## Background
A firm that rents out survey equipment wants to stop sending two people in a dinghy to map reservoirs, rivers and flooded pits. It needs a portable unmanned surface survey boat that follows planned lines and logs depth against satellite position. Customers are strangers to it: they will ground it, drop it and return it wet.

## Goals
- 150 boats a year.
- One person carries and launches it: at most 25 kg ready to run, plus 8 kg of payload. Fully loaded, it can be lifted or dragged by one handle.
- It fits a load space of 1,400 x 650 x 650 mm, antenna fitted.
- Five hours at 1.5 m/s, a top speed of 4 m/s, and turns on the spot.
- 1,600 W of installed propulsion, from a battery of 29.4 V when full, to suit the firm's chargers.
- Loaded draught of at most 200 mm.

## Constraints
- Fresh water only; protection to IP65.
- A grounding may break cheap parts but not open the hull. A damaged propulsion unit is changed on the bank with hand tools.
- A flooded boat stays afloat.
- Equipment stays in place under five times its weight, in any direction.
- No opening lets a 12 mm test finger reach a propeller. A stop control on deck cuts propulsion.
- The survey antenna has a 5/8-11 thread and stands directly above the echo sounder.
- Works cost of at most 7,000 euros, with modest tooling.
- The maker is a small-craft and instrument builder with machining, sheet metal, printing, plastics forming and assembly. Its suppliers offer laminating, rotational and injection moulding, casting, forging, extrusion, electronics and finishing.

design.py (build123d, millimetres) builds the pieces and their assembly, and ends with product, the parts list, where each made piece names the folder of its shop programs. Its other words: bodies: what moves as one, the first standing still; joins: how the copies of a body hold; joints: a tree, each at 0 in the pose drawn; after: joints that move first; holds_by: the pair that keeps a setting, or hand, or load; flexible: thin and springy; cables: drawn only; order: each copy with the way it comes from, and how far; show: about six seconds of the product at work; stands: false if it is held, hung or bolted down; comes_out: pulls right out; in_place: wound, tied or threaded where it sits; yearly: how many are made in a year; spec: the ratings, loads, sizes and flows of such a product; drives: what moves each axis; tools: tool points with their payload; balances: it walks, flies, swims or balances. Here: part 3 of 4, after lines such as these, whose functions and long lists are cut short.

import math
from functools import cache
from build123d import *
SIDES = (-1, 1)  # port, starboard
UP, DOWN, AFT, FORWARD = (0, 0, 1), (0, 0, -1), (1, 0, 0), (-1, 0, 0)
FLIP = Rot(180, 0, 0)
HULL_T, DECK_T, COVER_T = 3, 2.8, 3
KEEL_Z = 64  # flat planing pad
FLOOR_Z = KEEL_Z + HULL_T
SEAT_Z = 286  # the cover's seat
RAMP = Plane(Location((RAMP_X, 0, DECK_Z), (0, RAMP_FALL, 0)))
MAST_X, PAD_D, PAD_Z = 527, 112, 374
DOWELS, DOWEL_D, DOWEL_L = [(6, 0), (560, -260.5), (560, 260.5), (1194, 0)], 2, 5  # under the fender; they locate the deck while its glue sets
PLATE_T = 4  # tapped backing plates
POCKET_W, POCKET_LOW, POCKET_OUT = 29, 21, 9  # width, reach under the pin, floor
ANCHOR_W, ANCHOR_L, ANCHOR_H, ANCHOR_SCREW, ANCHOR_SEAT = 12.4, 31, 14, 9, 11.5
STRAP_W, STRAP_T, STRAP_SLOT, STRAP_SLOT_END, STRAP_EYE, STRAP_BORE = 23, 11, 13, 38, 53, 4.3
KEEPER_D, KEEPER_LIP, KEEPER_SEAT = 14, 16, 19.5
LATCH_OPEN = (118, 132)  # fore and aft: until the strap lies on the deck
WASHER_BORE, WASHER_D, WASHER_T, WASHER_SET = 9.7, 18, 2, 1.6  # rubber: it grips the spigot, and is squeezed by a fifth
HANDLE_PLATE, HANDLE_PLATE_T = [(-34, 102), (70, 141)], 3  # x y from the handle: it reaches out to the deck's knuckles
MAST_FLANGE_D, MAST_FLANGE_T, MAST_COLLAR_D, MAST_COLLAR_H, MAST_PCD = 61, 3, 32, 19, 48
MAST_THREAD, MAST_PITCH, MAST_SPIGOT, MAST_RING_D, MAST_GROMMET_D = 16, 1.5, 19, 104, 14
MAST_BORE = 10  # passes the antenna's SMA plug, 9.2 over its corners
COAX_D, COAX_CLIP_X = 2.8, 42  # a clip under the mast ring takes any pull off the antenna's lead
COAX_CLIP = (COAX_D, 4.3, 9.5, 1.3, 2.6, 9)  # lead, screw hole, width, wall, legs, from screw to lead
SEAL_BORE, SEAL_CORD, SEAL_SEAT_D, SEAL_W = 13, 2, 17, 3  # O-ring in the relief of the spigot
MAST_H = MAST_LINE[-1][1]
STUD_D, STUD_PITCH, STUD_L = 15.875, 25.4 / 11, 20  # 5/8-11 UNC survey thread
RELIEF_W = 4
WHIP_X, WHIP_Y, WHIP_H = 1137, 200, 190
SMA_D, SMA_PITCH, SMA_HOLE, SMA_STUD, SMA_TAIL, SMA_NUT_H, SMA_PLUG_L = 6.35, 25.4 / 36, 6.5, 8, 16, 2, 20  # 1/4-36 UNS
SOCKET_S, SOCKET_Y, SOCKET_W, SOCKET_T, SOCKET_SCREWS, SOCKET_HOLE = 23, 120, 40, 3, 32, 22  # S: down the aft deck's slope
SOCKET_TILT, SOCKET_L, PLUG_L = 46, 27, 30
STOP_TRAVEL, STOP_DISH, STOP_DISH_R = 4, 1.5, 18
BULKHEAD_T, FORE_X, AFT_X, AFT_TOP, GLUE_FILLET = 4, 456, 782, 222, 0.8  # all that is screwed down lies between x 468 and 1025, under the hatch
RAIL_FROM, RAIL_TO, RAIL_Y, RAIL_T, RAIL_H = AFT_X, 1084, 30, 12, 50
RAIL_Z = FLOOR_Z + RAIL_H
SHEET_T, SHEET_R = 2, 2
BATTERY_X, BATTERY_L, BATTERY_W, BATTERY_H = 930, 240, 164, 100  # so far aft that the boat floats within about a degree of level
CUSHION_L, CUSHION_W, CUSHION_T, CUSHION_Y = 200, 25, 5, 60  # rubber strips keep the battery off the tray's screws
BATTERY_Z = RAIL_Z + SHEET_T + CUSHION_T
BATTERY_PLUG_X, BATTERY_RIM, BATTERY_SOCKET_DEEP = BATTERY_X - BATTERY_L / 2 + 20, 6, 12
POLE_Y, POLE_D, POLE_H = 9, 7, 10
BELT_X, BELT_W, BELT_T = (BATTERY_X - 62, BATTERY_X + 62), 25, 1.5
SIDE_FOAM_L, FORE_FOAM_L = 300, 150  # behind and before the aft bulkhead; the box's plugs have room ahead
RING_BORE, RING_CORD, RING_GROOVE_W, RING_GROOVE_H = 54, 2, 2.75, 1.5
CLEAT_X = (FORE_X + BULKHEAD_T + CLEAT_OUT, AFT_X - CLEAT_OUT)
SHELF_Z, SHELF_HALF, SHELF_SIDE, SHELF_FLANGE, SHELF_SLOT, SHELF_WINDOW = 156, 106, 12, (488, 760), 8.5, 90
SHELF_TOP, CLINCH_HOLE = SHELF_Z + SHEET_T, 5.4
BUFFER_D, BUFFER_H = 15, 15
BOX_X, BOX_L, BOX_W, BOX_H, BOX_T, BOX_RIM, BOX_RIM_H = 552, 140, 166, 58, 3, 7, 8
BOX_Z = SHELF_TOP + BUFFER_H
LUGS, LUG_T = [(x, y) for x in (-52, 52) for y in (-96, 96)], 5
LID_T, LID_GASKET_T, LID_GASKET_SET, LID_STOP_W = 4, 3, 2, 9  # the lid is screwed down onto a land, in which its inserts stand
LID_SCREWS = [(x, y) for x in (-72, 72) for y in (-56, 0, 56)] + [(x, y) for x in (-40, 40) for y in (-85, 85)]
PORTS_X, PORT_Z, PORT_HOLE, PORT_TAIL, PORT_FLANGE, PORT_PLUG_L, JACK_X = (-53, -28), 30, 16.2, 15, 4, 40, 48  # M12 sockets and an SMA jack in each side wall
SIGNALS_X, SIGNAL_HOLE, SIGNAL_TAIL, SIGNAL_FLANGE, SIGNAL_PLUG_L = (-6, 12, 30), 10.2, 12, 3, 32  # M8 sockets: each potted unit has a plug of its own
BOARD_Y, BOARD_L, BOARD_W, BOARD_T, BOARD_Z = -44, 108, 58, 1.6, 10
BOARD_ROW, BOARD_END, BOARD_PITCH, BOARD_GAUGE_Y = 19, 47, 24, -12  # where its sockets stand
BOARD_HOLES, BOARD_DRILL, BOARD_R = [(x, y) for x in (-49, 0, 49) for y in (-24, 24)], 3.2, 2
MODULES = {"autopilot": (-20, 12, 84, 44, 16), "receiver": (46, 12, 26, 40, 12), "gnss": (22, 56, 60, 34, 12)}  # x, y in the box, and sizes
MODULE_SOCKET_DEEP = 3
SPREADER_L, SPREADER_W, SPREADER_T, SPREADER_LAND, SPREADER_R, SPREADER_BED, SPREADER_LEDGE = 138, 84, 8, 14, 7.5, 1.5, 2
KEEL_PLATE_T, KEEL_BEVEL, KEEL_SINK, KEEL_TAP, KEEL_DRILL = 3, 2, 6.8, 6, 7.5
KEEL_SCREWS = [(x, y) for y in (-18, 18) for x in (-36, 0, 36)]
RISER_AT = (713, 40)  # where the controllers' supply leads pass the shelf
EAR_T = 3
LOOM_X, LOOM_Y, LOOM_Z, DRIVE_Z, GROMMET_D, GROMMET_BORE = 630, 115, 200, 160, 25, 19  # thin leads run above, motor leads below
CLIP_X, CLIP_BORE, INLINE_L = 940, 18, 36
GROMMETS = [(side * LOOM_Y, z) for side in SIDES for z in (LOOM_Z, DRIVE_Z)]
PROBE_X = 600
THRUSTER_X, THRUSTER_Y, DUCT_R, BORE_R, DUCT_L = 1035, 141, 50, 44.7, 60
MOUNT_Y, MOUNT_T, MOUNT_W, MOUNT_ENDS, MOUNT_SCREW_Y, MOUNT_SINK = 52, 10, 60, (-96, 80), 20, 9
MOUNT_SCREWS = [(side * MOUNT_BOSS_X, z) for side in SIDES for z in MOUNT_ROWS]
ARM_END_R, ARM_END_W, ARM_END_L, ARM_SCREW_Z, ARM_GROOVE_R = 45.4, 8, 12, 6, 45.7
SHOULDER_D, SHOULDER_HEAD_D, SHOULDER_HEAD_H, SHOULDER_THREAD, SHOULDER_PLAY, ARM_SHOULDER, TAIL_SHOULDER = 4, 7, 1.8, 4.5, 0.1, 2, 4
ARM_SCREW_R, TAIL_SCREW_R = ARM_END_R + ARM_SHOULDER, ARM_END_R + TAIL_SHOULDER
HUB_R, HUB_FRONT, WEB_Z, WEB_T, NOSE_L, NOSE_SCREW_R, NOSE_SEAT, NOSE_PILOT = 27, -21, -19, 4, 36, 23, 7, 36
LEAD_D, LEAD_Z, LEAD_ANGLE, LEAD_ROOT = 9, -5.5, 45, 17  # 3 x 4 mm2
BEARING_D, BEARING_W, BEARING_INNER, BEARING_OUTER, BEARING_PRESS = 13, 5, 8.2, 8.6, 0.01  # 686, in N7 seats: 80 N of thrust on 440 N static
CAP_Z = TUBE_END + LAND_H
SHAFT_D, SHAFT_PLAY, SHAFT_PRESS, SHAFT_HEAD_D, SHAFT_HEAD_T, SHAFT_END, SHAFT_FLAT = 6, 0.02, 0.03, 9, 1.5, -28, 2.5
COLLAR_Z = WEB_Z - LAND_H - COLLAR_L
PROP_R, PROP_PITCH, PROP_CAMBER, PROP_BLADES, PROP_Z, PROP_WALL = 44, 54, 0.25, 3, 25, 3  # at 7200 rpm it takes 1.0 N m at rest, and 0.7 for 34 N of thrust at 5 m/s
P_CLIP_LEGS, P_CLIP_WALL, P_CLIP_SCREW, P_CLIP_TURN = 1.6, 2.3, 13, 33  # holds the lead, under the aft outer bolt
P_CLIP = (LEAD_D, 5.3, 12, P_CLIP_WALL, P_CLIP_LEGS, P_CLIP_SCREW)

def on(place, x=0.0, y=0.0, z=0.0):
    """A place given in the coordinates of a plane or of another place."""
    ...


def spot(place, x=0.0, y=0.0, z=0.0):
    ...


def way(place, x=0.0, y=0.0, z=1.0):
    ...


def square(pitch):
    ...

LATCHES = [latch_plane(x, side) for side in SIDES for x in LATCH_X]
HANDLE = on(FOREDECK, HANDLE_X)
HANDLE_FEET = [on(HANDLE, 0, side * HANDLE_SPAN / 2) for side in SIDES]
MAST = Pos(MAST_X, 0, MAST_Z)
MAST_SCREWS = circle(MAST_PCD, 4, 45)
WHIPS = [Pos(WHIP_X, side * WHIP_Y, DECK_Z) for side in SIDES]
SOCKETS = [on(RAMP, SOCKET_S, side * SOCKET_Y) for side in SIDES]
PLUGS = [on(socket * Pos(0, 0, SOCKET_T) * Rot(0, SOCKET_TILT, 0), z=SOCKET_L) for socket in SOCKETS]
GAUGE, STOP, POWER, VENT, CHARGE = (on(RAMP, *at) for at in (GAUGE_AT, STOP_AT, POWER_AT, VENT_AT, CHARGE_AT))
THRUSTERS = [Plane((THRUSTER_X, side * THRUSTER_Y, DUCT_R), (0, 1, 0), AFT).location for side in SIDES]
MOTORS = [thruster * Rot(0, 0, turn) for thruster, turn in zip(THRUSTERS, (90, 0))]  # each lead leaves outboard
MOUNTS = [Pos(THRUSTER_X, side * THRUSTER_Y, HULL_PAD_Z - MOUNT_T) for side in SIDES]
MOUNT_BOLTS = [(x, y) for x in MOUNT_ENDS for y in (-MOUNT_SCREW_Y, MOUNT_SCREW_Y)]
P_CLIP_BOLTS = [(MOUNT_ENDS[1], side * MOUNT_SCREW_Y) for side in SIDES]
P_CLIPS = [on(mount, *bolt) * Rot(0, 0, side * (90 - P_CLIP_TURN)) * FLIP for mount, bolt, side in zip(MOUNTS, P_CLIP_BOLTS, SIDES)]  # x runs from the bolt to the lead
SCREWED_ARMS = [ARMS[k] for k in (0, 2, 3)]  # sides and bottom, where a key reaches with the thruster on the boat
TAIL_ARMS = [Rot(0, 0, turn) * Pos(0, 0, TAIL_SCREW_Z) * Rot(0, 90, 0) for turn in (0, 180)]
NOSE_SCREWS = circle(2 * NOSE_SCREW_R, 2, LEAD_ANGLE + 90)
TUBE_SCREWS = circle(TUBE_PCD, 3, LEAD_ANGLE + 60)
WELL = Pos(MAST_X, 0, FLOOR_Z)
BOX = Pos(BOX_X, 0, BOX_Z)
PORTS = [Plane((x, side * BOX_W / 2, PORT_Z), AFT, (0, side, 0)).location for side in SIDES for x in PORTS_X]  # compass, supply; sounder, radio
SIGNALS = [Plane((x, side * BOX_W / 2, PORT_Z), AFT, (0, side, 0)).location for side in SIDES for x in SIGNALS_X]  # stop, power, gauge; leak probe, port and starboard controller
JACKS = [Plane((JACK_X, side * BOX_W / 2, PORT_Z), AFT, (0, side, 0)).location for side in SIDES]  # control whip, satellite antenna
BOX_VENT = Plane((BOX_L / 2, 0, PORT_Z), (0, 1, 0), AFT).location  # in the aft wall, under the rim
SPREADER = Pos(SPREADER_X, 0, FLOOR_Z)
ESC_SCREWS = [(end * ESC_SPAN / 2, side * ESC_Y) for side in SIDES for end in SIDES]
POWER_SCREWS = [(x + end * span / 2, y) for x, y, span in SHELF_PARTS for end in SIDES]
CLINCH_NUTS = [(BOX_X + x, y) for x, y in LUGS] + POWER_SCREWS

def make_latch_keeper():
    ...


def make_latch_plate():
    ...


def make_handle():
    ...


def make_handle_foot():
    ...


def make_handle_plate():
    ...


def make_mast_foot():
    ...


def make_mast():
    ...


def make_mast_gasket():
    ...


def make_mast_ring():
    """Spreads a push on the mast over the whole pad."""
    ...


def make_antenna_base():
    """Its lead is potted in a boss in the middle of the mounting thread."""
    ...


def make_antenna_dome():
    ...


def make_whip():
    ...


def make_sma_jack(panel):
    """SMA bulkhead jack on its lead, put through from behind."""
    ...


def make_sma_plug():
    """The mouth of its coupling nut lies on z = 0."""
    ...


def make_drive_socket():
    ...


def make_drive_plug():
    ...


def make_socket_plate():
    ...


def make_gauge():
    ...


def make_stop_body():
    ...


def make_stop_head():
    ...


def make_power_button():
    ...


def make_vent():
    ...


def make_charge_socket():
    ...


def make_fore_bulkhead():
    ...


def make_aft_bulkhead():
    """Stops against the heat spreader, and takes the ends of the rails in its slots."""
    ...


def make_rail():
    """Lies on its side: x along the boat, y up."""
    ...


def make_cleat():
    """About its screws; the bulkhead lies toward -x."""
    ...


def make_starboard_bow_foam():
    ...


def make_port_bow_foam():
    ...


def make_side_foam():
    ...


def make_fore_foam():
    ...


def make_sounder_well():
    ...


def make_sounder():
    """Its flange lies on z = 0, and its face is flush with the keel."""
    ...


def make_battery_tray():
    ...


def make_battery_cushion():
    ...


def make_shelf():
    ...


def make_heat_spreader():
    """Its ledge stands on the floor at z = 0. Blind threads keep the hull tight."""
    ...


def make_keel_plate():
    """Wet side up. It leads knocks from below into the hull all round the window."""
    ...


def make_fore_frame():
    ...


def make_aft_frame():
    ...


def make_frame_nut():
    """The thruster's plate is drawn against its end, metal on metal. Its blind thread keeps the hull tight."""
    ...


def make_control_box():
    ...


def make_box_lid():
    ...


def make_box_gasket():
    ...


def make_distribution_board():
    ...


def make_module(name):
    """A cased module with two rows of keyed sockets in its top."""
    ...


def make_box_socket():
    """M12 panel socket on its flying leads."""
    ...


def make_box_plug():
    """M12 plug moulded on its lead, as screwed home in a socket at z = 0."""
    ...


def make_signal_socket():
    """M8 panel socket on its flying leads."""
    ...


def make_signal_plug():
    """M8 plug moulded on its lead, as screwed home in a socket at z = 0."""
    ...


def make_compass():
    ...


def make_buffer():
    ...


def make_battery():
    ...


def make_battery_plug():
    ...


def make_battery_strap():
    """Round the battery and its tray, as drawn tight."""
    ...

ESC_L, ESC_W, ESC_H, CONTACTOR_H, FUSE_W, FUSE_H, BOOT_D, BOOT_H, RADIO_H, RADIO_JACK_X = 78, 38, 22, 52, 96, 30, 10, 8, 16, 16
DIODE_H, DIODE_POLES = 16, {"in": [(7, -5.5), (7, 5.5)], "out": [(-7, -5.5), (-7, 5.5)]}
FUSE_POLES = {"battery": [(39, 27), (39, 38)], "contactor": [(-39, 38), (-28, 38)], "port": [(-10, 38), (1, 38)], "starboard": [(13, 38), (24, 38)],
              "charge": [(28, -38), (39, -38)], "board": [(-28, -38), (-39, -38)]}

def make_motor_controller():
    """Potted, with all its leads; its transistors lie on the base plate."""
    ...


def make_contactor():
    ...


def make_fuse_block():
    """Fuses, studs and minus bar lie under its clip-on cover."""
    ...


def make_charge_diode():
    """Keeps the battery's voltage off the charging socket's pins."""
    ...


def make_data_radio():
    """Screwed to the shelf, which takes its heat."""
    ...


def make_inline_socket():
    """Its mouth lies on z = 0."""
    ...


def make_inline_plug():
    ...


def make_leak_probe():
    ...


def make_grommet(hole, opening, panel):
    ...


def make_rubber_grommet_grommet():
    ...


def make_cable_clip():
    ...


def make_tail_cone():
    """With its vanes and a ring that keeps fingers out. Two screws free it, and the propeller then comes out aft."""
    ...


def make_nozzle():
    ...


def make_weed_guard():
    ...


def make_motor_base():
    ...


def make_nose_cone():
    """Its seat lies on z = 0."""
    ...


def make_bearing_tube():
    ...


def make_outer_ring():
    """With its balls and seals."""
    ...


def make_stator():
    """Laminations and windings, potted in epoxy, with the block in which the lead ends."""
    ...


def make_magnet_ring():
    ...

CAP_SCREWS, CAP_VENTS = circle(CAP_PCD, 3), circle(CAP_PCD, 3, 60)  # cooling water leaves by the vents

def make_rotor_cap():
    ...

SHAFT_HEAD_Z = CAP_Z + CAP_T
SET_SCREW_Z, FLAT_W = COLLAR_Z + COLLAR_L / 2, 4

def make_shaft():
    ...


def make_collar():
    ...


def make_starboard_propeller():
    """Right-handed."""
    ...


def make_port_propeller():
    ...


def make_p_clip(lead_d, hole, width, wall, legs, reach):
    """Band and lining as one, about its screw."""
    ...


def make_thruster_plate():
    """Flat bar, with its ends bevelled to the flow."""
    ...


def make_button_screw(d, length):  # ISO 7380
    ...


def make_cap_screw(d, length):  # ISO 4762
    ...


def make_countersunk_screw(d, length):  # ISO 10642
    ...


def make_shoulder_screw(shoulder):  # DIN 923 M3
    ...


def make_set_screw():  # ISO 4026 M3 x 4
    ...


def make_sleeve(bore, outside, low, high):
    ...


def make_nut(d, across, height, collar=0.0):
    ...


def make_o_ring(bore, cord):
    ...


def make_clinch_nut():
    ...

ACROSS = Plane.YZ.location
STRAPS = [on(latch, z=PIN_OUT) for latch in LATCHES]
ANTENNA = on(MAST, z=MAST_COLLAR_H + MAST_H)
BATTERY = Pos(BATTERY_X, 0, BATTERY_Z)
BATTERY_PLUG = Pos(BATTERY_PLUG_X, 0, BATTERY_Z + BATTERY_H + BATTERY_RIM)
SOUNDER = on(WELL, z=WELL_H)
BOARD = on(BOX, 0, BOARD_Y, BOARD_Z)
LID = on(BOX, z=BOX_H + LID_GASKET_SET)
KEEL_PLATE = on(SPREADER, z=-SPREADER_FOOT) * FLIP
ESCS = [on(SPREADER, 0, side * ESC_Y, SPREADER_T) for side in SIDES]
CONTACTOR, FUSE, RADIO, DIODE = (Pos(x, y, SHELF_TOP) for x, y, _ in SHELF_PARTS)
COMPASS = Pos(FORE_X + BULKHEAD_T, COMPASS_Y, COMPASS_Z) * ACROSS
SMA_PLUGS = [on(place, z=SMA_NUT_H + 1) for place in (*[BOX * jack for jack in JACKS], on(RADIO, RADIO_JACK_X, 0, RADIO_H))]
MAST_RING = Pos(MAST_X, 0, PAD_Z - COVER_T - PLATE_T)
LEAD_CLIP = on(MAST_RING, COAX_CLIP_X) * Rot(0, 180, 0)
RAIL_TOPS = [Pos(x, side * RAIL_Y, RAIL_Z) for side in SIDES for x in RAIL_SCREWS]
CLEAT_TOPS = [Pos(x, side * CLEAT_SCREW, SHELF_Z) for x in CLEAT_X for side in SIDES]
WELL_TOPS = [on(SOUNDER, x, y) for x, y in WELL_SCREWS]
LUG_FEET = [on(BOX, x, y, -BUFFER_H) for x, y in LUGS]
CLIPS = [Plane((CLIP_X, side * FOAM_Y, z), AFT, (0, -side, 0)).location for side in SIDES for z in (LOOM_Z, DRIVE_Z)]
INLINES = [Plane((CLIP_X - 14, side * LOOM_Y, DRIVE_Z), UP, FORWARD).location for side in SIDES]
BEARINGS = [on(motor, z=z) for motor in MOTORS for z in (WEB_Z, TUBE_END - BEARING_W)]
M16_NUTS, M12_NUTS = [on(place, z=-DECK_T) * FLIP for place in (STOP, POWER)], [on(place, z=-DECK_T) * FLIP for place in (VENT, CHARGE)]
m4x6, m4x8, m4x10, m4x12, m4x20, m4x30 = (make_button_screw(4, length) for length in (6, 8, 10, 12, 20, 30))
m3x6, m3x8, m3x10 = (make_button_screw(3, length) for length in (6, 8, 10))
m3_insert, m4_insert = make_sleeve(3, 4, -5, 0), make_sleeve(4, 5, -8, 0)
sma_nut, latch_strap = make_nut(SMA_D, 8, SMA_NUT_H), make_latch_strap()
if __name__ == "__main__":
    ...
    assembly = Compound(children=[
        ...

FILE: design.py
        *[on(latch, z=POCKET_OUT - DECK_T - PLATE_T) * make_latch_plate() for latch in LATCHES],  # Latch plate
        *[on(latch, 0, end * ANCHOR_SCREW, POCKET_OUT + ANCHOR_SEAT) * m4x20 for latch in LATCHES for end in SIDES],  # Anchor screw
        *[on(latch, 0, STRAP_EYE) * make_latch_keeper() for latch in LATCHES],  # Latch keeper
        *[on(latch, 0, STRAP_EYE, KEEPER_SEAT) * m4x30 for latch in LATCHES],  # Keeper screw
        *[on(latch, 0, STRAP_EYE, -COVER_T) * FLIP * make_sleeve(4.3, 9, 0, 0.8) for latch in LATCHES],  # Keeper washer
        *[on(latch, 0, STRAP_EYE, -COVER_T - 0.8) * FLIP * make_nut(4, 7, 3.2, 1.8) for latch in LATCHES],  # Keeper nut
        HANDLE * make_handle(),  # Handle-1
        *[foot * make_sleeve(WASHER_BORE, WASHER_D, 0, WASHER_T) for foot in HANDLE_FEET],  # Handle washer
        *[foot * make_handle_foot() for foot in HANDLE_FEET],  # Handle foot
        on(HANDLE, z=-DECK_T - HANDLE_PLATE_T) * make_handle_plate(),  # Handle plate-1
        *[on(foot, z=-DECK_T - HANDLE_PLATE_T) * FLIP * make_cap_screw(5, 16) for foot in HANDLE_FEET],  # Handle screw
        Pos(MAST_X, 0, PAD_Z) * make_mast_gasket(),  # Mast gasket-1
        MAST_RING * make_mast_ring(),  # Mast ring-1
        LEAD_CLIP * make_p_clip(*COAX_CLIP),  # Lead clip-1
        on(LEAD_CLIP, z=COAX_CLIP[4]) * m4x6,  # Clip screw-1

        Pos(MAST_X, 0, PAD_Z - COVER_T) * FLIP * make_grommet(MAST_GROMMET_D, MAST_BORE, PLATE_T),  # Mast grommet-1
        MAST * make_mast_foot(),  # Mast foot-1
        *[on(MAST, x, y, MAST_FLANGE_T) * m4x12 for x, y in MAST_SCREWS],  # Mast screw
        on(MAST, z=MAST_COLLAR_H - SEAL_W / 2) * make_o_ring(SEAL_BORE, SEAL_CORD),  # Mast seal-1
        on(MAST, z=MAST_COLLAR_H) * Rot(0, 0, 205) * make_mast(),  # Mast-1
        ANTENNA * make_antenna_base(),  # Antenna base-1
        ANTENNA * make_antenna_dome(),  # Antenna dome-1
        *[whip * make_sma_jack(DECK_T) for whip in WHIPS],  # Whip socket
        *[whip * sma_nut for whip in WHIPS],  # Whip nut
        *[on(whip, z=SMA_NUT_H) * make_whip() for whip in WHIPS],  # Whip
        *[socket * make_drive_socket() for socket in SOCKETS],  # Drive socket
        *[on(socket, z=-DECK_T - PLATE_T) * make_socket_plate() for socket in SOCKETS],  # Socket plate
        *[on(socket, x, y, SOCKET_T) * m3x10 for socket in SOCKETS for x, y in square(SOCKET_SCREWS)],  # Socket screw
        *[plug * make_drive_plug() for plug in PLUGS],  # Drive plug
        GAUGE * make_gauge(),  # Battery gauge-1
        STOP * make_stop_body(),  # Stop button body-1
        STOP * make_stop_head(),  # Stop button head-1
        POWER * make_power_button(),  # Power button-1
        *[place * make_nut(16, 19, 4) for place in M16_NUTS],  # Button nut
        VENT * make_vent(),  # Vent-1
        CHARGE * make_charge_socket(),  # Charge socket-1
        *[place * make_nut(12, 17, 4) for place in M12_NUTS],  # Deck nut
        Pos(FORE_X, 0, 0) * ACROSS * make_fore_bulkhead(),  # Fore bulkhead-1
        Pos(AFT_X, 0, 0) * ACROSS * make_aft_bulkhead(),  # Aft bulkhead-1
        *[Location((RAIL_FROM, side * RAIL_Y + RAIL_T / 2, FLOOR_Z), (90, 0, 0)) * make_rail() for side in SIDES],  # Rail
        *[Location((x, 0, SHELF_Z), (0, 0, turn)) * make_cleat() for x, turn in zip(CLEAT_X, (0, 180))],  # Cleat
        Pos(FORE_X, 0, 0) * make_port_bow_foam(),  # Port bow foam-1
        Pos(FORE_X, 0, 0) * make_starboard_bow_foam(),  # Starboard bow foam-1
        *[Location((AFT_X + BULKHEAD_T + SIDE_FOAM_L / 2, 0, 0), (0, 0, turn)) * make_side_foam() for turn in (180, 0)],  # Side foam
        *[Location((AFT_X - FORE_FOAM_L / 2, 0, 0), (0, 0, turn)) * make_fore_foam() for turn in (180, 0)],  # Fore foam
        *[Pos(AFT_X, y, z) * ACROSS * make_grommet(GROMMET_D, GROMMET_BORE, BULKHEAD_T) for y, z in GROMMETS],  # Grommet
        *[place * make_cable_clip() for place in CLIPS],  # Cable clip
        *[place * make_inline_socket() for place in INLINES],  # Inline socket
        *[place * make_inline_plug() for place in INLINES],  # Inline plug
        COMPASS * make_compass(),  # Compass-1
        Pos(PROBE_X, 0, FLOOR_Z) * make_leak_probe(),  # Leak probe-1
        WELL * make_sounder_well(),  # Sounder well-1
        on(SOUNDER, z=-RING_GROOVE_H / 2) * make_o_ring(RING_BORE, RING_CORD),  # Well ring-1
        SOUNDER * make_sounder(),  # Sounder-1
        *[place * m4_insert for place in RAIL_TOPS],  # Rail insert
        *[place * m4_insert for place in CLEAT_TOPS],  # Cleat insert
        *[place * m4_insert for place in WELL_TOPS],  # Well insert
        *[on(place, z=4) * m4x10 for place in WELL_TOPS],  # Sounder screw
        Pos(0, 0, SHELF_Z) * make_shelf(),  # Shelf-1
        *[on(place, z=SHEET_T) * m4x10 for place in CLEAT_TOPS],  # Shelf screw
        *[Pos(x, y, SHELF_Z) * FLIP * make_clinch_nut() for x, y in CLINCH_NUTS],  # Clinch nut
        Pos(*RISER_AT, SHELF_TOP) * make_rubber_grommet_grommet(),  # Shelf grommet-1
        *[foot * make_buffer() for foot in LUG_FEET],  # Rubber mount
        BOX * make_control_box(),  # Control box-1
        *[on(BOX, x, y, LUG_T) * m4x10 for x, y in LUGS],  # Box screw
        *[on(BOARD, x, y) * m3_insert for x, y in BOARD_HOLES],  # Board insert
        *[on(LID, x, y) * m3_insert for x, y in LID_SCREWS],  # Lid insert
        BOARD * make_distribution_board(),  # Distribution board-1
        *[on(BOARD, x, y, BOARD_T) * m3x6 for x, y in BOARD_HOLES],  # Board screw
        on(BOX, *MODULES["autopilot"][:2], BOX_T) * make_module("autopilot"),  # Autopilot-1
        on(BOX, *MODULES["receiver"][:2], BOX_T) * make_module("receiver"),  # Control receiver-1
        on(BOX, *MODULES["gnss"][:2], BOX_T) * make_module("gnss"),  # Satellite receiver-1
        *[BOX * place * make_box_socket() for place in PORTS],  # Box socket
        *[BOX * on(place, z=-BOX_T) * FLIP * make_nut(16, 19, 3) for place in PORTS],  # Socket nut
        *[BOX * place * make_box_plug() for place in PORTS],  # Box plug
        *[BOX * place * make_signal_socket() for place in SIGNALS],  # Signal socket
        *[BOX * on(place, z=-BOX_T) * FLIP * make_nut(10, 12, 2.5) for place in SIGNALS],  # Signal nut
        *[BOX * place * make_signal_plug() for place in SIGNALS],  # Signal plug
        *[BOX * place * make_sma_jack(BOX_T) for place in JACKS],  # Box jack
        *[BOX * place * sma_nut for place in JACKS],  # Jack nut
        BOX * BOX_VENT * make_vent(),  # Box vent-1
        BOX * on(BOX_VENT, z=-BOX_T) * FLIP * make_nut(12, 17, 4),  # Vent nut-1
        *[place * make_sma_plug() for place in SMA_PLUGS],  # Coaxial plug
        on(BOX, z=BOX_H) * make_box_gasket(),  # Box gasket-1
        LID * make_box_lid(),  # Box lid-1
        *[on(LID, x, y, LID_T) * m3x10 for x, y in LID_SCREWS],  # Lid screw
        Pos(BATTERY_X, 0, RAIL_Z) * make_battery_tray(),  # Battery tray-1
        *[on(place, z=SHEET_T) * m4x10 for place in RAIL_TOPS],  # Tray screw
        *[Pos(BATTERY_X, side * CUSHION_Y, RAIL_Z + SHEET_T) * make_battery_cushion() for side in SIDES],  # Battery cushion
        BATTERY * make_battery(),  # Battery-1
        BATTERY_PLUG * make_battery_plug(),  # Battery plug-1
        *[Pos(x, 0, BATTERY_Z) * make_battery_strap() for x in BELT_X],  # Battery strap
        SPREADER * make_heat_spreader(),  # Heat spreader-1
        KEEL_PLATE * make_keel_plate(),  # Keel plate-1
        *[on(KEEL_PLATE, x, y, KEEL_PLATE_T) * make_countersunk_screw(3, 8) for x, y in KEEL_SCREWS],  # Keel screw
        *[place * make_motor_controller() for place in ESCS],  # Motor controller
        *[on(SPREADER, x, y, SPREADER_T + EAR_T) * m4x8 for x, y in ESC_SCREWS],  # Spreader screw
        CONTACTOR * make_contactor(),  # Contactor-1
        FUSE * make_fuse_block(),  # Fuse block-1
        RADIO * make_data_radio(),  # Data radio-1
        DIODE * make_charge_diode(),  # Charge diode-1
        *[Pos(x, y, SHELF_TOP + EAR_T) * m4x8 for x, y in POWER_SCREWS],  # Power screw
        *[Location((THRUSTER_X + MOUNT_ENDS[0], 0, 0), (0, 0, turn)) * ACROSS * make_fore_frame() for turn in (180, 0)],  # Fore frame
        *[Location((THRUSTER_X + MOUNT_ENDS[1], 0, 0), (0, 0, turn)) * ACROSS * make_aft_frame() for turn in (180, 0)],  # Aft frame
        *[on(mount, *bolt, MOUNT_T) * make_frame_nut() for mount in MOUNTS for bolt in MOUNT_BOLTS],  # Frame nut
        *[mount * make_thruster_plate() for mount in MOUNTS],  # Thruster plate
        *[place * make_p_clip(*P_CLIP) for place in P_CLIPS],  # P-clip
        *[on(mount, *bolt, -P_CLIP_LEGS * (bolt == clipped)) * FLIP * make_button_screw(5, 20) for mount, clipped in zip(MOUNTS, P_CLIP_BOLTS) for bolt in MOUNT_BOLTS],  # Thruster bolt
        *[on(mount, z, x, MOUNT_T) * make_countersunk_screw(4, 16) for mount in MOUNTS for x, z in MOUNT_SCREWS],  # Nozzle screw
        *[on(mount, z, x) * m4_insert for mount in MOUNTS for x, z in MOUNT_SCREWS],  # Nozzle insert
        *[thruster * make_nozzle() for thruster in THRUSTERS],  # Nozzle
        *[thruster * make_weed_guard() for thruster in THRUSTERS],  # Weed guard
        *[motor * make_motor_base() for motor in MOTORS],  # Motor base
        *[thruster * on(arm, z=ARM_END_R) * m3_insert for thruster in THRUSTERS for arm in SCREWED_ARMS],  # Arm insert
        *[thruster * on(arm, z=ARM_SCREW_R) * make_shoulder_screw(ARM_SHOULDER) for thruster in THRUSTERS for arm in SCREWED_ARMS],  # Arm screw
        *[thruster * make_tail_cone() for thruster in THRUSTERS],  # Tail cone
        *[thruster * on(arm, z=ARM_END_R) * m3_insert for thruster in THRUSTERS for arm in TAIL_ARMS],  # Tail insert
        *[thruster * on(arm, z=TAIL_SCREW_R) * make_shoulder_screw(TAIL_SHOULDER) for thruster in THRUSTERS for arm in TAIL_ARMS],  # Tail screw
        *[on(motor, z=HUB_FRONT) * make_nose_cone() for motor in MOTORS],  # Nose cone
        *[on(motor, x, y, HUB_FRONT) * FLIP * m3_insert for motor in MOTORS for x, y in NOSE_SCREWS],  # Nose insert
        *[on(motor, x, y, HUB_FRONT - NOSE_SEAT) * FLIP * make_cap_screw(3, 12) for motor in MOTORS for x, y in NOSE_SCREWS],  # Nose screw
        *[motor * make_bearing_tube() for motor in MOTORS],  # Bearing tube
        *[on(motor, x, y, WEB_Z) * FLIP * m3x8 for motor in MOTORS for x, y in TUBE_SCREWS],  # Tube screw
        *[place * make_outer_ring() for place in BEARINGS],  # Bearing outer ring
        *[place * make_sleeve(SHAFT_D, BEARING_INNER, 0, BEARING_W) for place in BEARINGS],  # Bearing inner ring
        *[motor * make_stator() for motor in MOTORS],  # Stator
        *[motor * make_magnet_ring() for motor in MOTORS],  # Magnet ring
        *[on(motor, z=CAP_Z) * make_rotor_cap() for motor in MOTORS],  # Rotor cap
        *[motor * make_shaft() for motor in MOTORS],  # Shaft
        *[on(motor, z=COLLAR_Z) * make_collar() for motor in MOTORS],  # Collar
        *[on(motor, SHAFT_FLAT + 4, 0, SET_SCREW_Z) * Rot(0, 90, 0) * make_set_screw() for motor in MOTORS],  # Set screw
        MOTORS[0] * make_port_propeller(),  # Port propeller-1
        MOTORS[1] * make_starboard_propeller(),  # Starboard propeller-1
        *[on(motor, x, y, SHAFT_HEAD_Z + PROP_WALL) * m3x8 for motor in MOTORS for x, y in CAP_SCREWS],  # Propeller screw
    ])


# ======== Product
ORANGE, BLACK, ANODISED = "#ff7300 paint", "black plastic", "#141416 anodised aluminium"
AL, SHEET_AL, INOX = "aluminium 6061-T6", "aluminium 5052-H32", "stainless steel 316"


def made(folder, material, finish):
    return {"folder": folder, "material": material, "finish": finish}


def bought(name, material, finish, grams, *threads):
    return {"bought": name, "material": material, "finish": finish, "grams": grams, **({"threads": list(threads)} if threads else {})}


def steel(name):
    return {"bought": name, "material": INOX, "finish": "stainless steel"}


def thread(male, d, pitch, start, end, place=Location()):
    return {"male": male, "d": d, "pitch": pitch, "from": tuple(spot(place, z=start)), "to": tuple(spot(place, z=end))}


def copies(name, count, batch=0):
    return [f"{name}-{batch * count + k + 1}" for k in range(count)]


def put(names, source=UP, travel=60):
    return {"put": [names] if isinstance(names, str) else names, "from": source, "travel": travel}


def group(name, first, *steps):
    return {"group": name, "steps": [{"put": [first]}, *steps]}


def lead(d, finish, *corners, radius=0, on_cover=0):
    """A cable along straight runs, with a bend at each corner; its last on_cover points go with the cover."""
    corners, points = [Vector(corner) for corner in corners], []
    for last, corner, following in zip(corners, corners[1:], corners[2:]):
        before, after = (corner - last).normalized(), (following - corner).normalized()
        reach = max((radius or 3.3 * d) * math.tan(math.radians(before.get_angle(after)) / 2), 2)
        points += [(corner - before * reach, before), (corner + after * reach, after)]
    points = [(corners[0], points[0][1]), *points, (corners[-1], points[-1][1])]
    return {"d": d, "finish": finish, "through": [["cover" if k >= len(points) - on_cover else "hull", tuple(at), tuple(heading)] for k, (at, heading) in enumerate(points)]}


def arch(d, finish, start, end, top):
    return lead(d, finish, start, (start.X, start.Y, top), (end.X, end.Y, top), end)


def fuse_boot(pair, k):
    return spot(FUSE, *FUSE_POLES[pair][k], FUSE_H + BOOT_H)


def module_socket(name, x, y):
    return spot(BOX, MODULES[name][0] + x, MODULES[name][1] + y, BOX_T + MODULES[name][4] - MODULE_SOCKET_DEEP)


def board_socket(k):
    return spot(BOARD, (k % 4 - 1.5) * BOARD_PITCH, SIDES[k // 4] * BOARD_ROW, BOARD_T)


def to_wall(finish, start, place, tail, d=2, top=48):
    """Inside the box, from a keyed plug on the board or a module to the back of a socket in the wall."""
    behind = spot(BOX * place, z=-tail - 20)
    return lead(d, finish, start, (start.X, start.Y, BOX_Z + top), (behind.X, behind.Y, BOX_Z + top), behind, spot(BOX * place, z=-tail))


def from_plug(place, out, z=0.0):
    """Straight out of the plug in one of the box's sockets."""
    length = PORT_PLUG_L if place in PORTS else SIGNAL_PLUG_L
    return [spot(BOX * place, z=length), spot(BOX * place, z=length + out) + Vector(0, 0, z)]


def to_loom(place, out, y, z, end):
    """From a plug round the plugs behind it, and along that side as far aft as end."""
    start, corner = from_plug(place, out, z / 2)
    along = math.copysign(LOOM_Y, start.Y) + y
    return [start, corner, (LOOM_X - 24, corner.Y, corner.Z), (LOOM_X, along, LOOM_Z + z), (end, along, LOOM_Z + z)]


def down_to(target, z):
    return [(target.X, target.Y, z), target]


def up_to(place, y, depth):
    return [spot(place, 0, y, -depth - 35), spot(place, 0, y, -depth)]


def whip_lead(side, *start):
    """From its plug aft along one side, and up to the whip's socket."""
    whip, low = WHIPS[side > 0], LOOM_Z - 22
    return lead(COAX_D, DARK, *start, (1000, side * LOOM_Y, LOOM_Z + 5), (1045, side * 98, low), (WHIP_X, side * 98, low), (WHIP_X, side * WHIP_Y, low), spot(whip, z=-SMA_TAIL))


def diode_boot(pair, k):
    return spot(DIODE, *DIODE_POLES[pair][k], DIODE_H + BOOT_H)


def charge_lead(k):
    """From the socket, inboard of the motor lead, forward along the port side, and over the fuse block to the diode."""
    y, high = 2 * SIDES[k], LOOM_Z + 16
    return lead(3, (RED, DARK)[k], *reversed(up_to(CHARGE, y, 14)), (1115, -96 + y, LOOM_Z + 12 + y), (1060, -96 + y, LOOM_Z + 12 + y), (1000, -LOOM_Y - 4, LOOM_Z + y),
                (AFT_X - 14, -LOOM_Y - 4, LOOM_Z + y), (730 + 2 * y, -LOOM_Y + 6, high), (687 + y, -30, high), (687 + y, 8 + 2 * y, high), *down_to(diode_boot("in", k), high))


def diode_lead(k):
    """From the diode round the contactor's leads to the charging fuse, or the minus bar."""
    start, high = diode_boot("out", k), LOOM_Z + 8 + 4 * k
    return lead(3, (RED, DARK)[k], start, (start.X, start.Y, high), (start.X, -28 + 6 * k, high), *down_to(fuse_boot("charge", k), high))


def supply_lead(k, pole):
    """From the fuse block down through the shelf to controller k."""
    boot, x = fuse_boot(("port", "starboard")[k], pole), RISER_AT[0] + 3 * SIDES[pole]
    y, end, top = RISER_AT[1] + 3 * SIDES[k], spot(ESCS[k], 3 * SIDES[pole], 0, ESC_H), LOOM_Z + 18 + 6 * k
    return lead(5.5, (RED, DARK)[pole], boot, (boot.X, boot.Y, top), (x, y, top), (x, y, end.Z + 22 + 14 * k), (x, end.Y, end.Z + 22 - 10 * k), end)


def controller_lead(k):
    """From a controller under the shelf's edge and through the bulkhead to its plug."""
    side, start = SIDES[k], spot(ESCS[k], -28, SIDES[k] * 8, ESC_H)
    return lead(LEAD_D, DARK, start, (start.X, start.Y, 130), (start.X + 8, side * (LOOM_Y + 4), 134), (AFT_X - 32, side * LOOM_Y, DRIVE_Z), spot(INLINES[k], z=INLINE_L))


def socket_lead(k):
    """The tail of a deck socket, to its inline socket beside the battery."""
    socket = SOCKETS[k]
    below = (spot(socket).Z - DRIVE_Z) / way(socket)[2]
    return lead(LEAD_D, DARK, spot(INLINES[k], z=-INLINE_L), spot(socket, z=-below), spot(socket, z=-16))


def under_shelf(place, *ends):
    """From a plug down past the shelf's starboard edge."""
    start, corner = from_plug(place, 14)
    return lead(2.5, "white rubber", start, corner, (corner.X, corner.Y, 150), (corner.X + 25, 70, 118), *ends)


def antenna_lead():
    """From its plug in a loop over the box, through the clip under the cover, and up the mast."""
    plug, held = SMA_PLUGS[1], [spot(LEAD_CLIP, COAX_CLIP[-1], y, COAX_D / 2 + COAX_CLIP[3]) for y in (-30, 24)]
    start, corner = spot(plug, z=SMA_PLUG_L), spot(plug, z=SMA_PLUG_L + 12)
    return lead(COAX_D, DARK, start, corner, (corner.X, corner.Y, 250), (500, 100, 250), (500, -110, 250), (640, -110, 260), (640, 60, 290), (held[0].X, -70, 330), *held,
                (MAST_X, 30, 335), (MAST_X, 0, 335), spot(ANTENNA, z=STUD_L - 5), on_cover=9)


TRANSOM_LOOP = [(1194, 128, 103, 1, 0.4, 0.7), (1222, 121, 148, 0.4, 0, 1), (1232, 120, 200, 0, 0, 1), (1225, 120, 248, -0.3, 0, 1),
                (1210, 120, 281, -0.7, 0, 1), (1188, 120, 299, -1, 0, 0.35)]  # x, y, z, and the heading aft, inward and up


def motor_lead(k):
    side, out, plug = SIDES[k], MOTORS[k] * Rot(0, 0, LEAD_ANGLE), PLUGS[k]
    beside = [spot(out, 72, 0, LEAD_Z - 6), (1066, side * 214, 80)]  # the lead is clear of the weed guard before it turns aft under the hull
    through_clip = [spot(P_CLIPS[k], P_CLIP_SCREW, side * run, LEAD_D / 2 + P_CLIP_WALL) for run in (-20, 22)]
    cable = lead(LEAD_D, DARK, spot(out, LEAD_ROOT, 0, LEAD_Z), spot(out, HUB_R - 2, 0, LEAD_Z), *beside, *through_clip, radius=3 * LEAD_D)
    over_transom = [["hull", (x, side * y, z), (run, -side * inward, rise)] for x, y, z, run, inward, rise in TRANSOM_LOOP]
    return {**cable, "through": [*cable["through"], *over_transom, ["hull", tuple(spot(plug, z=PLUG_L)), way(plug, z=-1)]]}


def thruster_steps(k):
    n, motor = k + 1, MOTORS[k]
    radial = lambda piece, arms, travel: [put(name, way(THRUSTERS[k] * arm), travel) for name, arm in zip(copies(piece, len(arms), k), arms)]
    return [
        group(f"base {n}", f"Motor base-{n}", put(copies("Nose insert", 2, k), FORWARD, 12), *radial("Arm insert", SCREWED_ARMS, 12)),
        group(f"rotor {n}", f"Rotor cap-{n}", put(f"Shaft-{n}", AFT, 75), put(f"Magnet ring-{n}", FORWARD, 70)),
        group(f"nozzle {n}", f"Nozzle-{n}", put(copies("Nozzle insert", len(MOUNT_SCREWS), k), UP, 12)),
        group(f"tail {n}", f"Tail cone-{n}", *radial("Tail insert", TAIL_ARMS, 12)),
        group(f"thruster {n}", f"Bearing tube-{n}", *[put([f"Bearing {ring} ring-{2 * k + end}" for ring in ("outer", "inner")], source, 15) for end, source in ((1, FORWARD), (2, AFT))],
              put(f"Stator-{n}", AFT, 45), put(f"@base {n}", FORWARD, 40),
              put(copies("Tube screw", 3, k), FORWARD, 15), put(f"@rotor {n}", AFT, 65), put(f"Collar-{n}", FORWARD, 15), put(f"Set screw-{n}", way(motor, 1, 0, 0), 25),
              put(f"Nose cone-{n}", FORWARD, 20), put(copies("Nose screw", 2, k), FORWARD, 40), put(f"@nozzle {n}", AFT, 50), put(f"Weed guard-{n}", FORWARD, 90),
              *radial("Arm screw", SCREWED_ARMS, 20), put(f"Thruster plate-{n}", UP, 20), put(copies("Nozzle screw", len(MOUNT_SCREWS), k), UP, 15),
              put(("Port propeller-1", "Starboard propeller-1")[k], AFT, 65), put(copies("Propeller screw", 3, k), AFT, 35), put(f"@tail {n}", AFT, 25), *radial("Tail screw", TAIL_ARMS, 20)),
    ]


FRAMES = [f"{end} frame-{n}" for n in (1, 2) for end in ("Fore", "Aft")]
BOW_FOAMS = ["Port bow foam-1", "Starboard bow foam-1"]
LATCH_NAMES = [f"{side} {end} latch" for side in ("port", "starboard") for end in ("fore", "aft")]
LATCHES_OPEN = dict(zip(LATCH_NAMES, 2 * LATCH_OPEN))
OUTWARD, INWARD = [way(latch) for latch in LATCHES], [way(latch, z=-1) for latch in LATCHES]
RAMP_UP, RAMP_DOWN = way(RAMP), way(RAMP, z=-1)
RED, DARK = "red rubber", "black rubber"
WALL_WAYS = [(0, side, 0) for side in SIDES]
LATCH_NAME = "rubber T-handle draw latch 105 mm, strap pinned to its anchor"
BEARING_NAME = f"ball bearing 686 2RS, {SHAFT_D} x {BEARING_D} x {BEARING_W}, stainless with ceramic balls"
STOP_NAME = "emergency stop button 16 mm, 22 mm head, twist release, 1 NC, 30 V 3 A, IP67, with potted lead"
MOTOR_NAME = "frameless flooded outer-rotor brushless motor 42 x 18, 300 KV, 29.4 V 800 W output, epoxy potted"
ANTENNA_NAME = "GNSS survey antenna 141 mm, multi-band, 5/8-11 mount, centre lead 1.2 m, IP67"

product = {
    "name": "Unmanned survey boat",
    "yearly": 150,
    "pieces": {
        "Hull": made("hull", "ABS", ORANGE),
        "Deck": made("deck", "ABS", ORANGE),
        "Cover": made("cover", "ABS", ORANGE),
        "Fender": bought("fender profile 22 x 14 for a 6 mm flange, by the metre", "rubber EPDM", "#2c2e31 rubber", 800),
        "Edge strip": bought("edge seal profile for 3 mm sheet with hollow foot, 45 N/m at 30%, by the metre", "rubber EPDM", "#1c1d1f rubber", 90),
        "Seam dowel": steel(f"ISO2338 {DOWEL_D}x{DOWEL_L}"),
        "Latch strap": bought(LATCH_NAME, "rubber EPDM", "black rubber", 19),
        "Latch anchor": bought(LATCH_NAME, "PA6-GF30", BLACK, 7),
        "Latch keeper": bought("keeper for a rubber T-handle draw latch 105 mm", "PA6-GF30", BLACK, 8),
        "Latch plate": made("latch_plate", SHEET_AL, "aluminium"),
        "Handle": made("handle", INOX, "chrome"),
        "Handle foot": made("handle_foot", INOX, "chrome"),
        "Handle washer": bought(f"rubber sealing washer {WASHER_BORE} x {WASHER_D} x {WASHER_T}", "rubber EPDM", "black rubber", 0.4),
        "Handle plate": made("handle_plate", SHEET_AL, "aluminium"),
        "Mast gasket": made("mast_gasket", "rubber EPDM", "black rubber"),
        "Mast ring": made("mast_ring", SHEET_AL, "aluminium"),
        "Mast grommet": bought("rubber grommet for a 14 mm hole, 14 x 10, 4 mm panel", "rubber", "black rubber", 1),
        "Lead clip": bought("P-clip 3 mm, nylon, M4", "PA6", BLACK, 0.6),
        "Mast foot": {**made("mast_foot", AL, ANODISED), "threads": [thread(False, MAST_THREAD, MAST_PITCH, 0, MAST_COLLAR_H - SEAL_W)]},

        "Mast seal": {"bought": f"ORING {SEAL_BORE}x{SEAL_CORD}"},
        "Mast": {**made("mast", AL, ANODISED), "threads": [thread(True, MAST_THREAD, MAST_PITCH, -MAST_SPIGOT, -SEAL_W), thread(True, STUD_D, STUD_PITCH, MAST_H + RELIEF_W, MAST_H + STUD_L)]},
        "Antenna base": bought(ANTENNA_NAME, "aluminium", "chrome", 220, thread(False, STUD_D, STUD_PITCH, 0, STUD_L + 3)),
        "Antenna dome": bought(ANTENNA_NAME, "ASA", "#eef0f2 plastic", 130),
        "Whip": bought("whip antenna 2.4 and 5.8 GHz, 190 long, SMA plug", "TPU", BLACK, 25, thread(False, SMA_D, SMA_PITCH, 0, 7)),
        "Whip socket": bought("SMA bulkhead jack with O-ring, IP67", "brass", "gold", 6, thread(True, SMA_D, SMA_PITCH, -DECK_T, SMA_STUD)),
        "Box jack": bought("SMA bulkhead jack with O-ring, IP67", "brass", "gold", 6, thread(True, SMA_D, SMA_PITCH, -BOX_T, SMA_STUD)),
        **dict.fromkeys(("Whip nut", "Jack nut"), bought("SMA panel nut 1/4-36", "brass", "gold", 0.5, thread(False, SMA_D, SMA_PITCH, 0, SMA_NUT_H))),
        "Coaxial plug": bought("SMA cable plug, crimped", "brass", "gold", 3, thread(False, SMA_D, SMA_PITCH, 0, SMA_STUD - SMA_NUT_H - 1)),
        "Drive socket": bought("angled flange socket with gasket, keyed, 3 poles 50 A, IP68", "PA6", BLACK, 55, thread(True, 24, 1.5, SOCKET_L - 8, SOCKET_L, Location((0, 0, SOCKET_T), (0, SOCKET_TILT, 0)))),
        "Drive plug": bought("cable plug with coupling nut, keyed, 3 poles 50 A, IP68", "PA6", BLACK, 40, thread(False, 24, 1.5, -7.5, 0)),
        "Socket plate": made("socket_plate", SHEET_AL, "aluminium"),
        "Battery gauge": bought("battery gauge, self-adhesive, potted, 8 to 60 V 0.1 W, IP67", "PC", "chrome", 8),
        "Stop button body": bought(STOP_NAME, "PA6", BLACK, 10, thread(True, 16, 1, -12, 0)),
        "Stop button head": bought(STOP_NAME, "PA6", "red plastic", 5),
        "Power button": bought("latching push button 16 mm, 36 V 5 A, IP67, with potted lead", INOX, "stainless steel", 18, thread(True, 16, 1, -14, 0)),
        "Button nut": bought("panel nut M16 x 1", "brass", "nickel", 3, thread(False, 16, 1, 0, 4)),
        **dict.fromkeys(("Vent", "Box vent"), bought("membrane vent M12 x 1.5, IP68", "PA6", BLACK, 3, thread(True, 12, 1.5, -10, 0))),
        "Charge socket": bought("angled charging socket M12 with rubber cap, 2 poles 12 A, IP67", "PA6", "black rubber", 25, thread(True, 12, 1.5, -14, 0)),
        **dict.fromkeys(("Deck nut", "Vent nut"), bought("locknut M12 x 1.5, nylon", "PA6", BLACK, 0.7, thread(False, 12, 1.5, 0, 4))),
        "Fore bulkhead": made("fore_bulkhead", "ABS", "light grey plastic"),
        "Aft bulkhead": made("aft_bulkhead", "ABS", "light grey plastic"),
        "Rail": made("rail", "ABS", "light grey plastic"),
        "Cleat": made("cleat", "ABS", "light grey plastic"),
        "Port bow foam": made("port_bow_foam", "foam", "#e8e2c8 foam"),
        "Starboard bow foam": made("starboard_bow_foam", "foam", "#e8e2c8 foam"),
        "Side foam": made("side_foam", "foam", "#e8e2c8 foam"),
        "Fore foam": made("fore_foam", "foam", "#e8e2c8 foam"),
        "Cover foam": made("cover_foam", "foam", "#e8e2c8 foam"),
        "Grommet": bought("rubber grommet for a 25 mm hole, 25 x 19, 4 mm panel", "rubber", "black rubber", 2.5),
        "Shelf grommet": {**bought("rubber grommet for a 25 mm hole, 25 x 19, 2 mm panel", "rubber", "black rubber", 2.99), "flexible": True},
        "Cable clip": bought("cable clip 18 mm, self-adhesive, nylon", "PA6", "white plastic", 2.5),
        "Inline socket": bought("inline cable socket, keyed, 3 poles 50 A, IP67", "PA6", BLACK, 14, thread(False, 14, 1, -10, 0)),
        "Inline plug": bought("inline cable plug with coupling nut, keyed, 3 poles 50 A, IP67", "PA6", BLACK, 14, thread(True, 14, 1, -9.5, 0)),
        "Compass": bought("three-axis compass module, potted, self-adhesive, 5 V 0.1 W, IP67", "ABS", BLACK, 15),
        "Leak probe": bought("leak probe, two stainless pins, 5 V", "epoxy", "blue plastic", 6),
        "Sounder well": made("sounder_well", "ABS", "light grey plastic"),
        "Well ring": {"bought": f"ORING {RING_BORE}x{RING_CORD}"},
        "Sounder": bought("single-beam echo sounder 200 kHz, flanged, 12 V 2 W, IP68", "bronze and urethane", BLACK, 840),
        "Shelf": made("shelf", SHEET_AL, "aluminium"),
        "Clinch nut": steel("CLINCH M4"),
        "Rubber mount": bought("rubber buffer mount 15 x 15 M4, stud 10 mm and tapped hole", "rubber between steel plates", "black", 7.6, thread(True, 4, 0.7, -10, 0), thread(False, 4, 0.7, BUFFER_H - 6, BUFFER_H)),
        "Control box": made("control_box", "ASA", "dark grey plastic"),
        "Box gasket": made("box_gasket", "foam", "black foam"),
        "Box lid": made("box_lid", "acrylic", "clear"),
        "Distribution board": made("distribution_board", "FR4", "green"),
        "Autopilot": bought("autopilot with inertial unit, 5 V 2 W", "ABS", "white plastic", 50),
        "Control receiver": bought("radio control receiver 2.4 GHz, 5 V 0.5 W", "ABS", BLACK, 15),
        "Satellite receiver": bought("RTK GNSS receiver, 5 V 1 W", "aluminium", "blue anodised", 45),
        "Data radio": bought("data radio 5.8 GHz in a flanged case, 12 V 3 W, IP67", "aluminium", "red anodised", 60, thread(True, SMA_D, SMA_PITCH, RADIO_H, RADIO_H + SMA_STUD, Pos(RADIO_JACK_X, 0))),
        # The four M12 have codings of their own (A 4, A 5, B 5, D 4), and so have the three M8 of a side (3, 4 and 5 poles), in the same shells
        "Box socket": bought("circular connector M12, keyed, panel, front mount, 60 V 4 A, IP67", "brass, nickel plated", "nickel", 21, thread(True, 16, 1.5, -PORT_TAIL, 0), thread(False, 12, 1, -5, PORT_FLANGE)),
        "Socket nut": bought("panel nut M16 x 1.5", "brass", "nickel", 2.8, thread(False, 16, 1.5, 0, 3)),
        "Box plug": bought("circular cable plug M12, keyed, moulded on its leads, 60 V 4 A, IP67", "TPU", BLACK, 12, thread(True, 12, 1, -4.5, PORT_FLANGE)),
        "Signal socket": bought("circular connector M8, keyed, panel, front mount, 30 V 3 A, IP67", "brass, nickel plated", "nickel", 6, thread(True, 10, 0.75, -SIGNAL_TAIL, 0), thread(False, 8, 1, -4, SIGNAL_FLANGE)),
        "Signal nut": bought("panel nut M10 x 0.75", "brass", "nickel", 1, thread(False, 10, 0.75, 0, 2.5)),
        "Signal plug": bought("circular cable plug M8, keyed, moulded on its lead, 30 V 3 A, IP67", "TPU", BLACK, 5, thread(True, 8, 1, -3.5, SIGNAL_FLANGE)),
        "Battery tray": made("battery_tray", SHEET_AL, "aluminium"),
        "Battery": bought("lithium-ion battery pack 7S, 29.4 V 38 Ah, 100 A, with protection board and thermistor, IP67", "ABS", "#23407a plastic", 5330),
        "Battery cushion": bought("self-adhesive rubber strip 25 x 5, by the metre", "rubber EPDM", "black rubber", 29),
        "Battery plug": bought("battery plug, keyed, anti-spark, 2 poles 90 A", "PA6", "yellow plastic", 25),
        "Battery strap": bought("hook-and-loop cinch strap 25 x 650", "fabric", "black fabric", 18),
        "Heat spreader": made("heat_spreader", AL, "grey anodised aluminium"),
        "Keel plate": made("keel_plate", SHEET_AL, "grey anodised aluminium"),
        "Motor controller": bought("reversing sensorless brushless motor controller, 36 V 60 A, current limit set to 35 A, stall and heat cut-out, potted, IP68", "aluminium", "blue anodised", 130),
        "Contactor": bought("sealed DC contactor with precharge and terminal boots, normally open, 48 V 100 A, coil 12 V 3 W", "PBT", BLACK, 190),
        "Fuse block": bought("covered fuse block with minus bar, 100 A, MIDI fuses 80 A and 2 x 40 A, blade fuses 10 A and 2 A, 58 V, IP66", "PBT", "red plastic", 240),
        "Charge diode": bought("ideal diode module with terminal boots, 60 V 15 A, loss 0.4 W, potted, IP67", "aluminium", "black anodised", 35),
        "Fore frame": made("fore_frame", "ABS", "light grey plastic"),
        "Aft frame": made("aft_frame", "ABS", "light grey plastic"),
        "Frame nut": made("frame_nut", AL, "grey anodised aluminium"),
        "Thruster plate": made("thruster_plate", AL, ANODISED),
        "P-clip": bought("P-clip 9 mm, band 12 wide, rubber-lined stainless steel, M5", INOX, "black rubber", 5.8),
        "Nozzle": made("nozzle", "PC-ABS", BLACK),
        "Weed guard": made("weed_guard", "PC-ABS", BLACK),
        "Motor base": made("motor_base", "PA12", BLACK),
        "Nose cone": made("nose_cone", "PA12", BLACK),
        "Tail cone": made("tail_cone", "PA12", BLACK),
        "Bearing tube": made("bearing_tube", AL, "grey anodised aluminium"),
        "Bearing outer ring": bought(BEARING_NAME, "stainless steel", "stainless steel", 1.8),
        "Bearing inner ring": bought(BEARING_NAME, "stainless steel", "stainless steel", 0.9),
        "Stator": bought(MOTOR_NAME, "copper on silicon steel", "copper", 160),
        "Magnet ring": bought(MOTOR_NAME, "coated steel and neodymium", "nickel", 72),
        "Rotor cap": made("rotor_cap", AL, "grey anodised aluminium"),
        "Shaft": made("shaft", INOX, "stainless steel"),
        "Collar": made("collar", INOX, "stainless steel"),
        "Port propeller": made("port_propeller", "PA12", BLACK),
        "Starboard propeller": made("starboard_propeller", "PA12", BLACK),
        **dict.fromkeys(("Sounder screw", "Shelf screw", "Box screw", "Tray screw"), steel("ISO7380 M4x10")),
        **dict.fromkeys(("Power screw", "Spreader screw"), steel("ISO7380 M4x8")),
        "Clip screw": steel("ISO7380 M4x6"),
        **dict.fromkeys(("Socket screw", "Lid screw"), steel("ISO7380 M3x10")),
        **dict.fromkeys(("Tube screw", "Propeller screw"), steel("ISO7380 M3x8")),
        **dict.fromkeys(("Rail insert", "Cleat insert", "Well insert", "Nozzle insert"), {"bought": "INSERT M4x8"}),
        **dict.fromkeys(("Board insert", "Lid insert", "Arm insert", "Nose insert", "Tail insert"), {"bought": "INSERT M3x5"}),
        "Anchor screw": steel("ISO7380 M4x20"),
        "Keeper screw": steel("ISO7380 M4x30"),
        "Keeper washer": steel("ISO7089 M4"),
        "Keeper nut": steel("ISO10511 M4"),
        "Handle screw": steel("ISO4762 M5x16"),
        "Mast screw": steel("ISO7380 M4x12"),
        "Board screw": steel("ISO7380 M3x6"),
        "Thruster bolt": steel("ISO7380 M5x20"),
        "Nozzle screw": steel("ISO10642 M4x16"),
        "Keel screw": steel("ISO10642 M3x8"),
        **{name: bought(f"pan head shoulder screw DIN 923 M3 x {shoulder}, A4, with nylon patch", INOX, "stainless steel", grams, thread(True, 3, 0.5, -shoulder - SHOULDER_THREAD, -shoulder))
           for name, shoulder, grams in (("Arm screw", ARM_SHOULDER, 0.9), ("Tail screw", TAIL_SHOULDER, 1.1))},
        "Nose screw": steel("ISO4762 M3x12"),
        "Set screw": steel("ISO4026 M3x4"),
    },
    "bodies": {
        "hull": ["Hull-1"],
        "cover": ["Cover-1", "Edge strip-1", "Cover foam-1", "Mast gasket-1", "Mast ring-1", "Mast grommet-1", "Lead clip-1", "Clip screw-1", "Mast foot-1", "Mast seal-1", "Mast-1", "Antenna base-1", "Antenna dome-1",
                  *[copy for name in ("Mast screw", "Latch keeper", "Keeper screw", "Keeper washer", "Keeper nut") for copy in copies(name, 4)]],
        **{f"{side} rotor": [f"{side.title()} propeller-1", *[f"{name}-{k + 1}" for name in ("Magnet ring", "Rotor cap", "Shaft", "Collar", "Set screw")], *copies("Propeller screw", 3, k),
                             *copies("Bearing inner ring", 2, k)]
           for k, side in enumerate(("port", "starboard"))},
        **{name: [strap] for name, strap in zip(LATCH_NAMES, copies("Latch strap", 4))},
        "stop button": ["Stop button head-1"],
    },
    # Screws and fittings that pass through hull, deck, cover or control box, and wet screws in aluminium, are bedded in non-setting sealant. The screws of thrusters, keel plate and
    # handle lock by a dry nylon patch, since anaerobic thread lock cracks ABS and PC. Neither is listed
    "joins": [
        *[[name, "Hull-1", "glue"] for name in ("Deck-1", "Fender-1", "Fore bulkhead-1", "Aft bulkhead-1", "Sounder well-1", "Leak probe-1", *copies("Rail", 2), *FRAMES)],
        *[[name, host, "glue"] for k, host in enumerate(FRAMES) for name in copies("Frame nut", 2, k)],
        ["Heat spreader-1", "Hull-1", "glue"],  # elastic polyurethane, under its rim, round its foot and over the keel plate's rim
        *[[name, "Hull-1", "press"] for name in copies("Seam dowel", len(DOWELS))],
        *[[name, "Deck-1", "glue"] for name in ("Fender-1", "Handle plate-1", "Battery gauge-1", *copies("Latch plate", 4), *copies("Socket plate", 2))],
        *[[name, "Cover-1", "glue"] for name in ("Edge strip-1", "Cover foam-1", "Mast ring-1")],
        *[[name, "Fore bulkhead-1", "glue"] for name in ("Cleat-1", *BOW_FOAMS, "Compass-1")],
        *[[name, "Aft bulkhead-1", "glue"] for name in ("Cleat-2", *copies("Side foam", 2), *copies("Fore foam", 2))],
        *[[name, "Aft bulkhead-1", "snap"] for name in copies("Grommet", 4)],
        ["Mast grommet-1", "Mast ring-1", "snap"],
        ["Shelf grommet-1", "Shelf-1", "snap"],
        *[[name, "Control box-1", "glue"] for name in ("Autopilot-1", "Control receiver-1", "Satellite receiver-1")],  # on foam tape
        *[[name, "Battery tray-1", "glue"] for name in copies("Battery cushion", 2)],
        *[[clip, f"Side foam-{k + 1}", "glue"] for k in range(2) for clip in copies("Cable clip", 2, k)],
        *[[f"Inline socket-{k + 1}", f"Cable clip-{2 * k + 2}", "clamp"] for k in range(2)],
        # The knurled inserts are melted in
        *[[name, host, "press"] for host, names in (("Sounder well-1", copies("Well insert", 4)), ("Shelf-1", copies("Clinch nut", len(CLINCH_NUTS))),
                                                   ("Control box-1", copies("Board insert", len(BOARD_HOLES)) + copies("Lid insert", len(LID_SCREWS)))) for name in names],
        *[[name, f"{host}-{k + 1}", "press"] for k in range(2)
          for host, piece, count in (("Rail", "Rail insert", 2), ("Cleat", "Cleat insert", 2), ("Nozzle", "Nozzle insert", len(MOUNT_SCREWS)), ("Motor base", "Arm insert", 3), ("Motor base", "Nose insert", 2),
                                     ("Tail cone", "Tail insert", 2), ("Bearing tube", "Bearing outer ring", 2), ("Rotor cap", "Shaft", 1)) for name in copies(piece, count, k)],
        *[[f"{first}-{n}", f"{second}-{n}", "glue"] for n in (1, 2) for first, second in (("Stator", "Bearing tube"), ("Magnet ring", "Rotor cap"))],
        *[[strap, held, "tie"] for strap in copies("Battery strap", 2) for held in ("Battery-1", "Battery tray-1")],  # cinched and closed by hook and loop
        ["Battery plug-1", "Battery-1", "press"],  # its contacts grip the poles, and a hand pulls it off
    ],
    "joints": [
        # Positive is ahead on both shafts, which turn opposite ways
        {"name": "port propeller", "type": "hinge", "on": "hull", "moves": "port rotor", "at": tuple(spot(MOTORS[0])), "axis": AFT},
        {"name": "starboard propeller", "type": "hinge", "on": "hull", "moves": "starboard rotor", "at": tuple(spot(MOTORS[1])), "axis": FORWARD},
        *[{"name": name, "type": "hinge", "on": "hull", "moves": name, "at": tuple(spot(place)), "axis": way(place, 1, 0, 0), "range": [0, LATCHES_OPEN[name]],
           "holds_by": [f"Latch strap-{k + 1}", f"Latch keeper-{k + 1}"]} for k, (name, place) in enumerate(zip(LATCH_NAMES, STRAPS))],
        # The antenna's lead has a service loop, and its plug unscrews from the control box
        {"name": "cover", "type": "slide", "on": "hull", "moves": "cover", "at": (MAST_X, 0, SEAT_Z), "axis": UP, "range": [0, 120], "comes_out": True, "holds_by": "hand", "after": LATCHES_OPEN},
        {"name": "stop button", "type": "slide", "on": "hull", "moves": "stop button", "at": tuple(spot(STOP)), "axis": RAMP_DOWN, "range": [0, STOP_TRAVEL], "holds_by": ["Stop button head-1", "Stop button body-1"]},
    ],
    # 300 KV gives 0.032 N m an ampere: 31 A rated, and 35 A at the controller's limit. Full throttle, 7200 rpm, draws 32 A at rest and 22 A at 5 m/s
    "drives": [{"joint": f"{side} propeller", "by": [f"Stator-{n}", f"Magnet ring-{n}"], "rated": 1.0, "peak": 1.1, "speed": 43200, "brake": False} for n, side in ((1, "port"), (2, "starboard"))],
    "tools": [{"on": "Hull-1", "at": (MAST_X, 0, KEEL_Z), "payload_kg": 8}],
    "balances": True,
    "stands": False,
    # Rails:   battery 29.4 V, 100 A -> 80 A fuse -> contactor -> a 40 A fuse for each controller (10 mm2, then 6 mm2); each return lies beside its plus, so that the compass feels neither
    #          battery -> 2 A fuse -> distribution board (0.7 A at most, inlet contacts of 3 A and more): its 1.5 A fuse -> power button -> gauge, 12 V 1 A (coil, sounder, data radio),
    #          5 V 1 A (autopilot, receivers, compass)
    #          charger, 8 A -> charging socket (12 A) -> diode -> 10 A fuse -> battery; the socket's pins are dead without the charger
    # Motors:  each controller, limited to 35 A -> 3 x 4 mm2 -> inline plug -> deck socket -> plug -> over the transom to its stator; sensorless, no brake
    # Stop:    12 V -> stop button (NC) -> contactor coil -> transistor that the autopilot holds on; the electronics stay powered
    # Sensors: sounder and leak probe -> board -> autopilot; compass -> autopilot; antenna -> satellite receiver; whips -> control receiver and data radio
    # Heat:    controllers, 45 W at most -> heat spreader -> keel plate -> water, 15 K at rest; data radio and contactor, 6 W -> shelf; 4.5 W in the box, 14 K
    "cables": [
        *[arch(7, colour, spot(BATTERY_PLUG, 0, side * POLE_Y, POLE_H - BATTERY_SOCKET_DEEP), fuse_boot("battery", k), 272) for k, (colour, side) in enumerate(zip((RED, DARK), SIDES))],
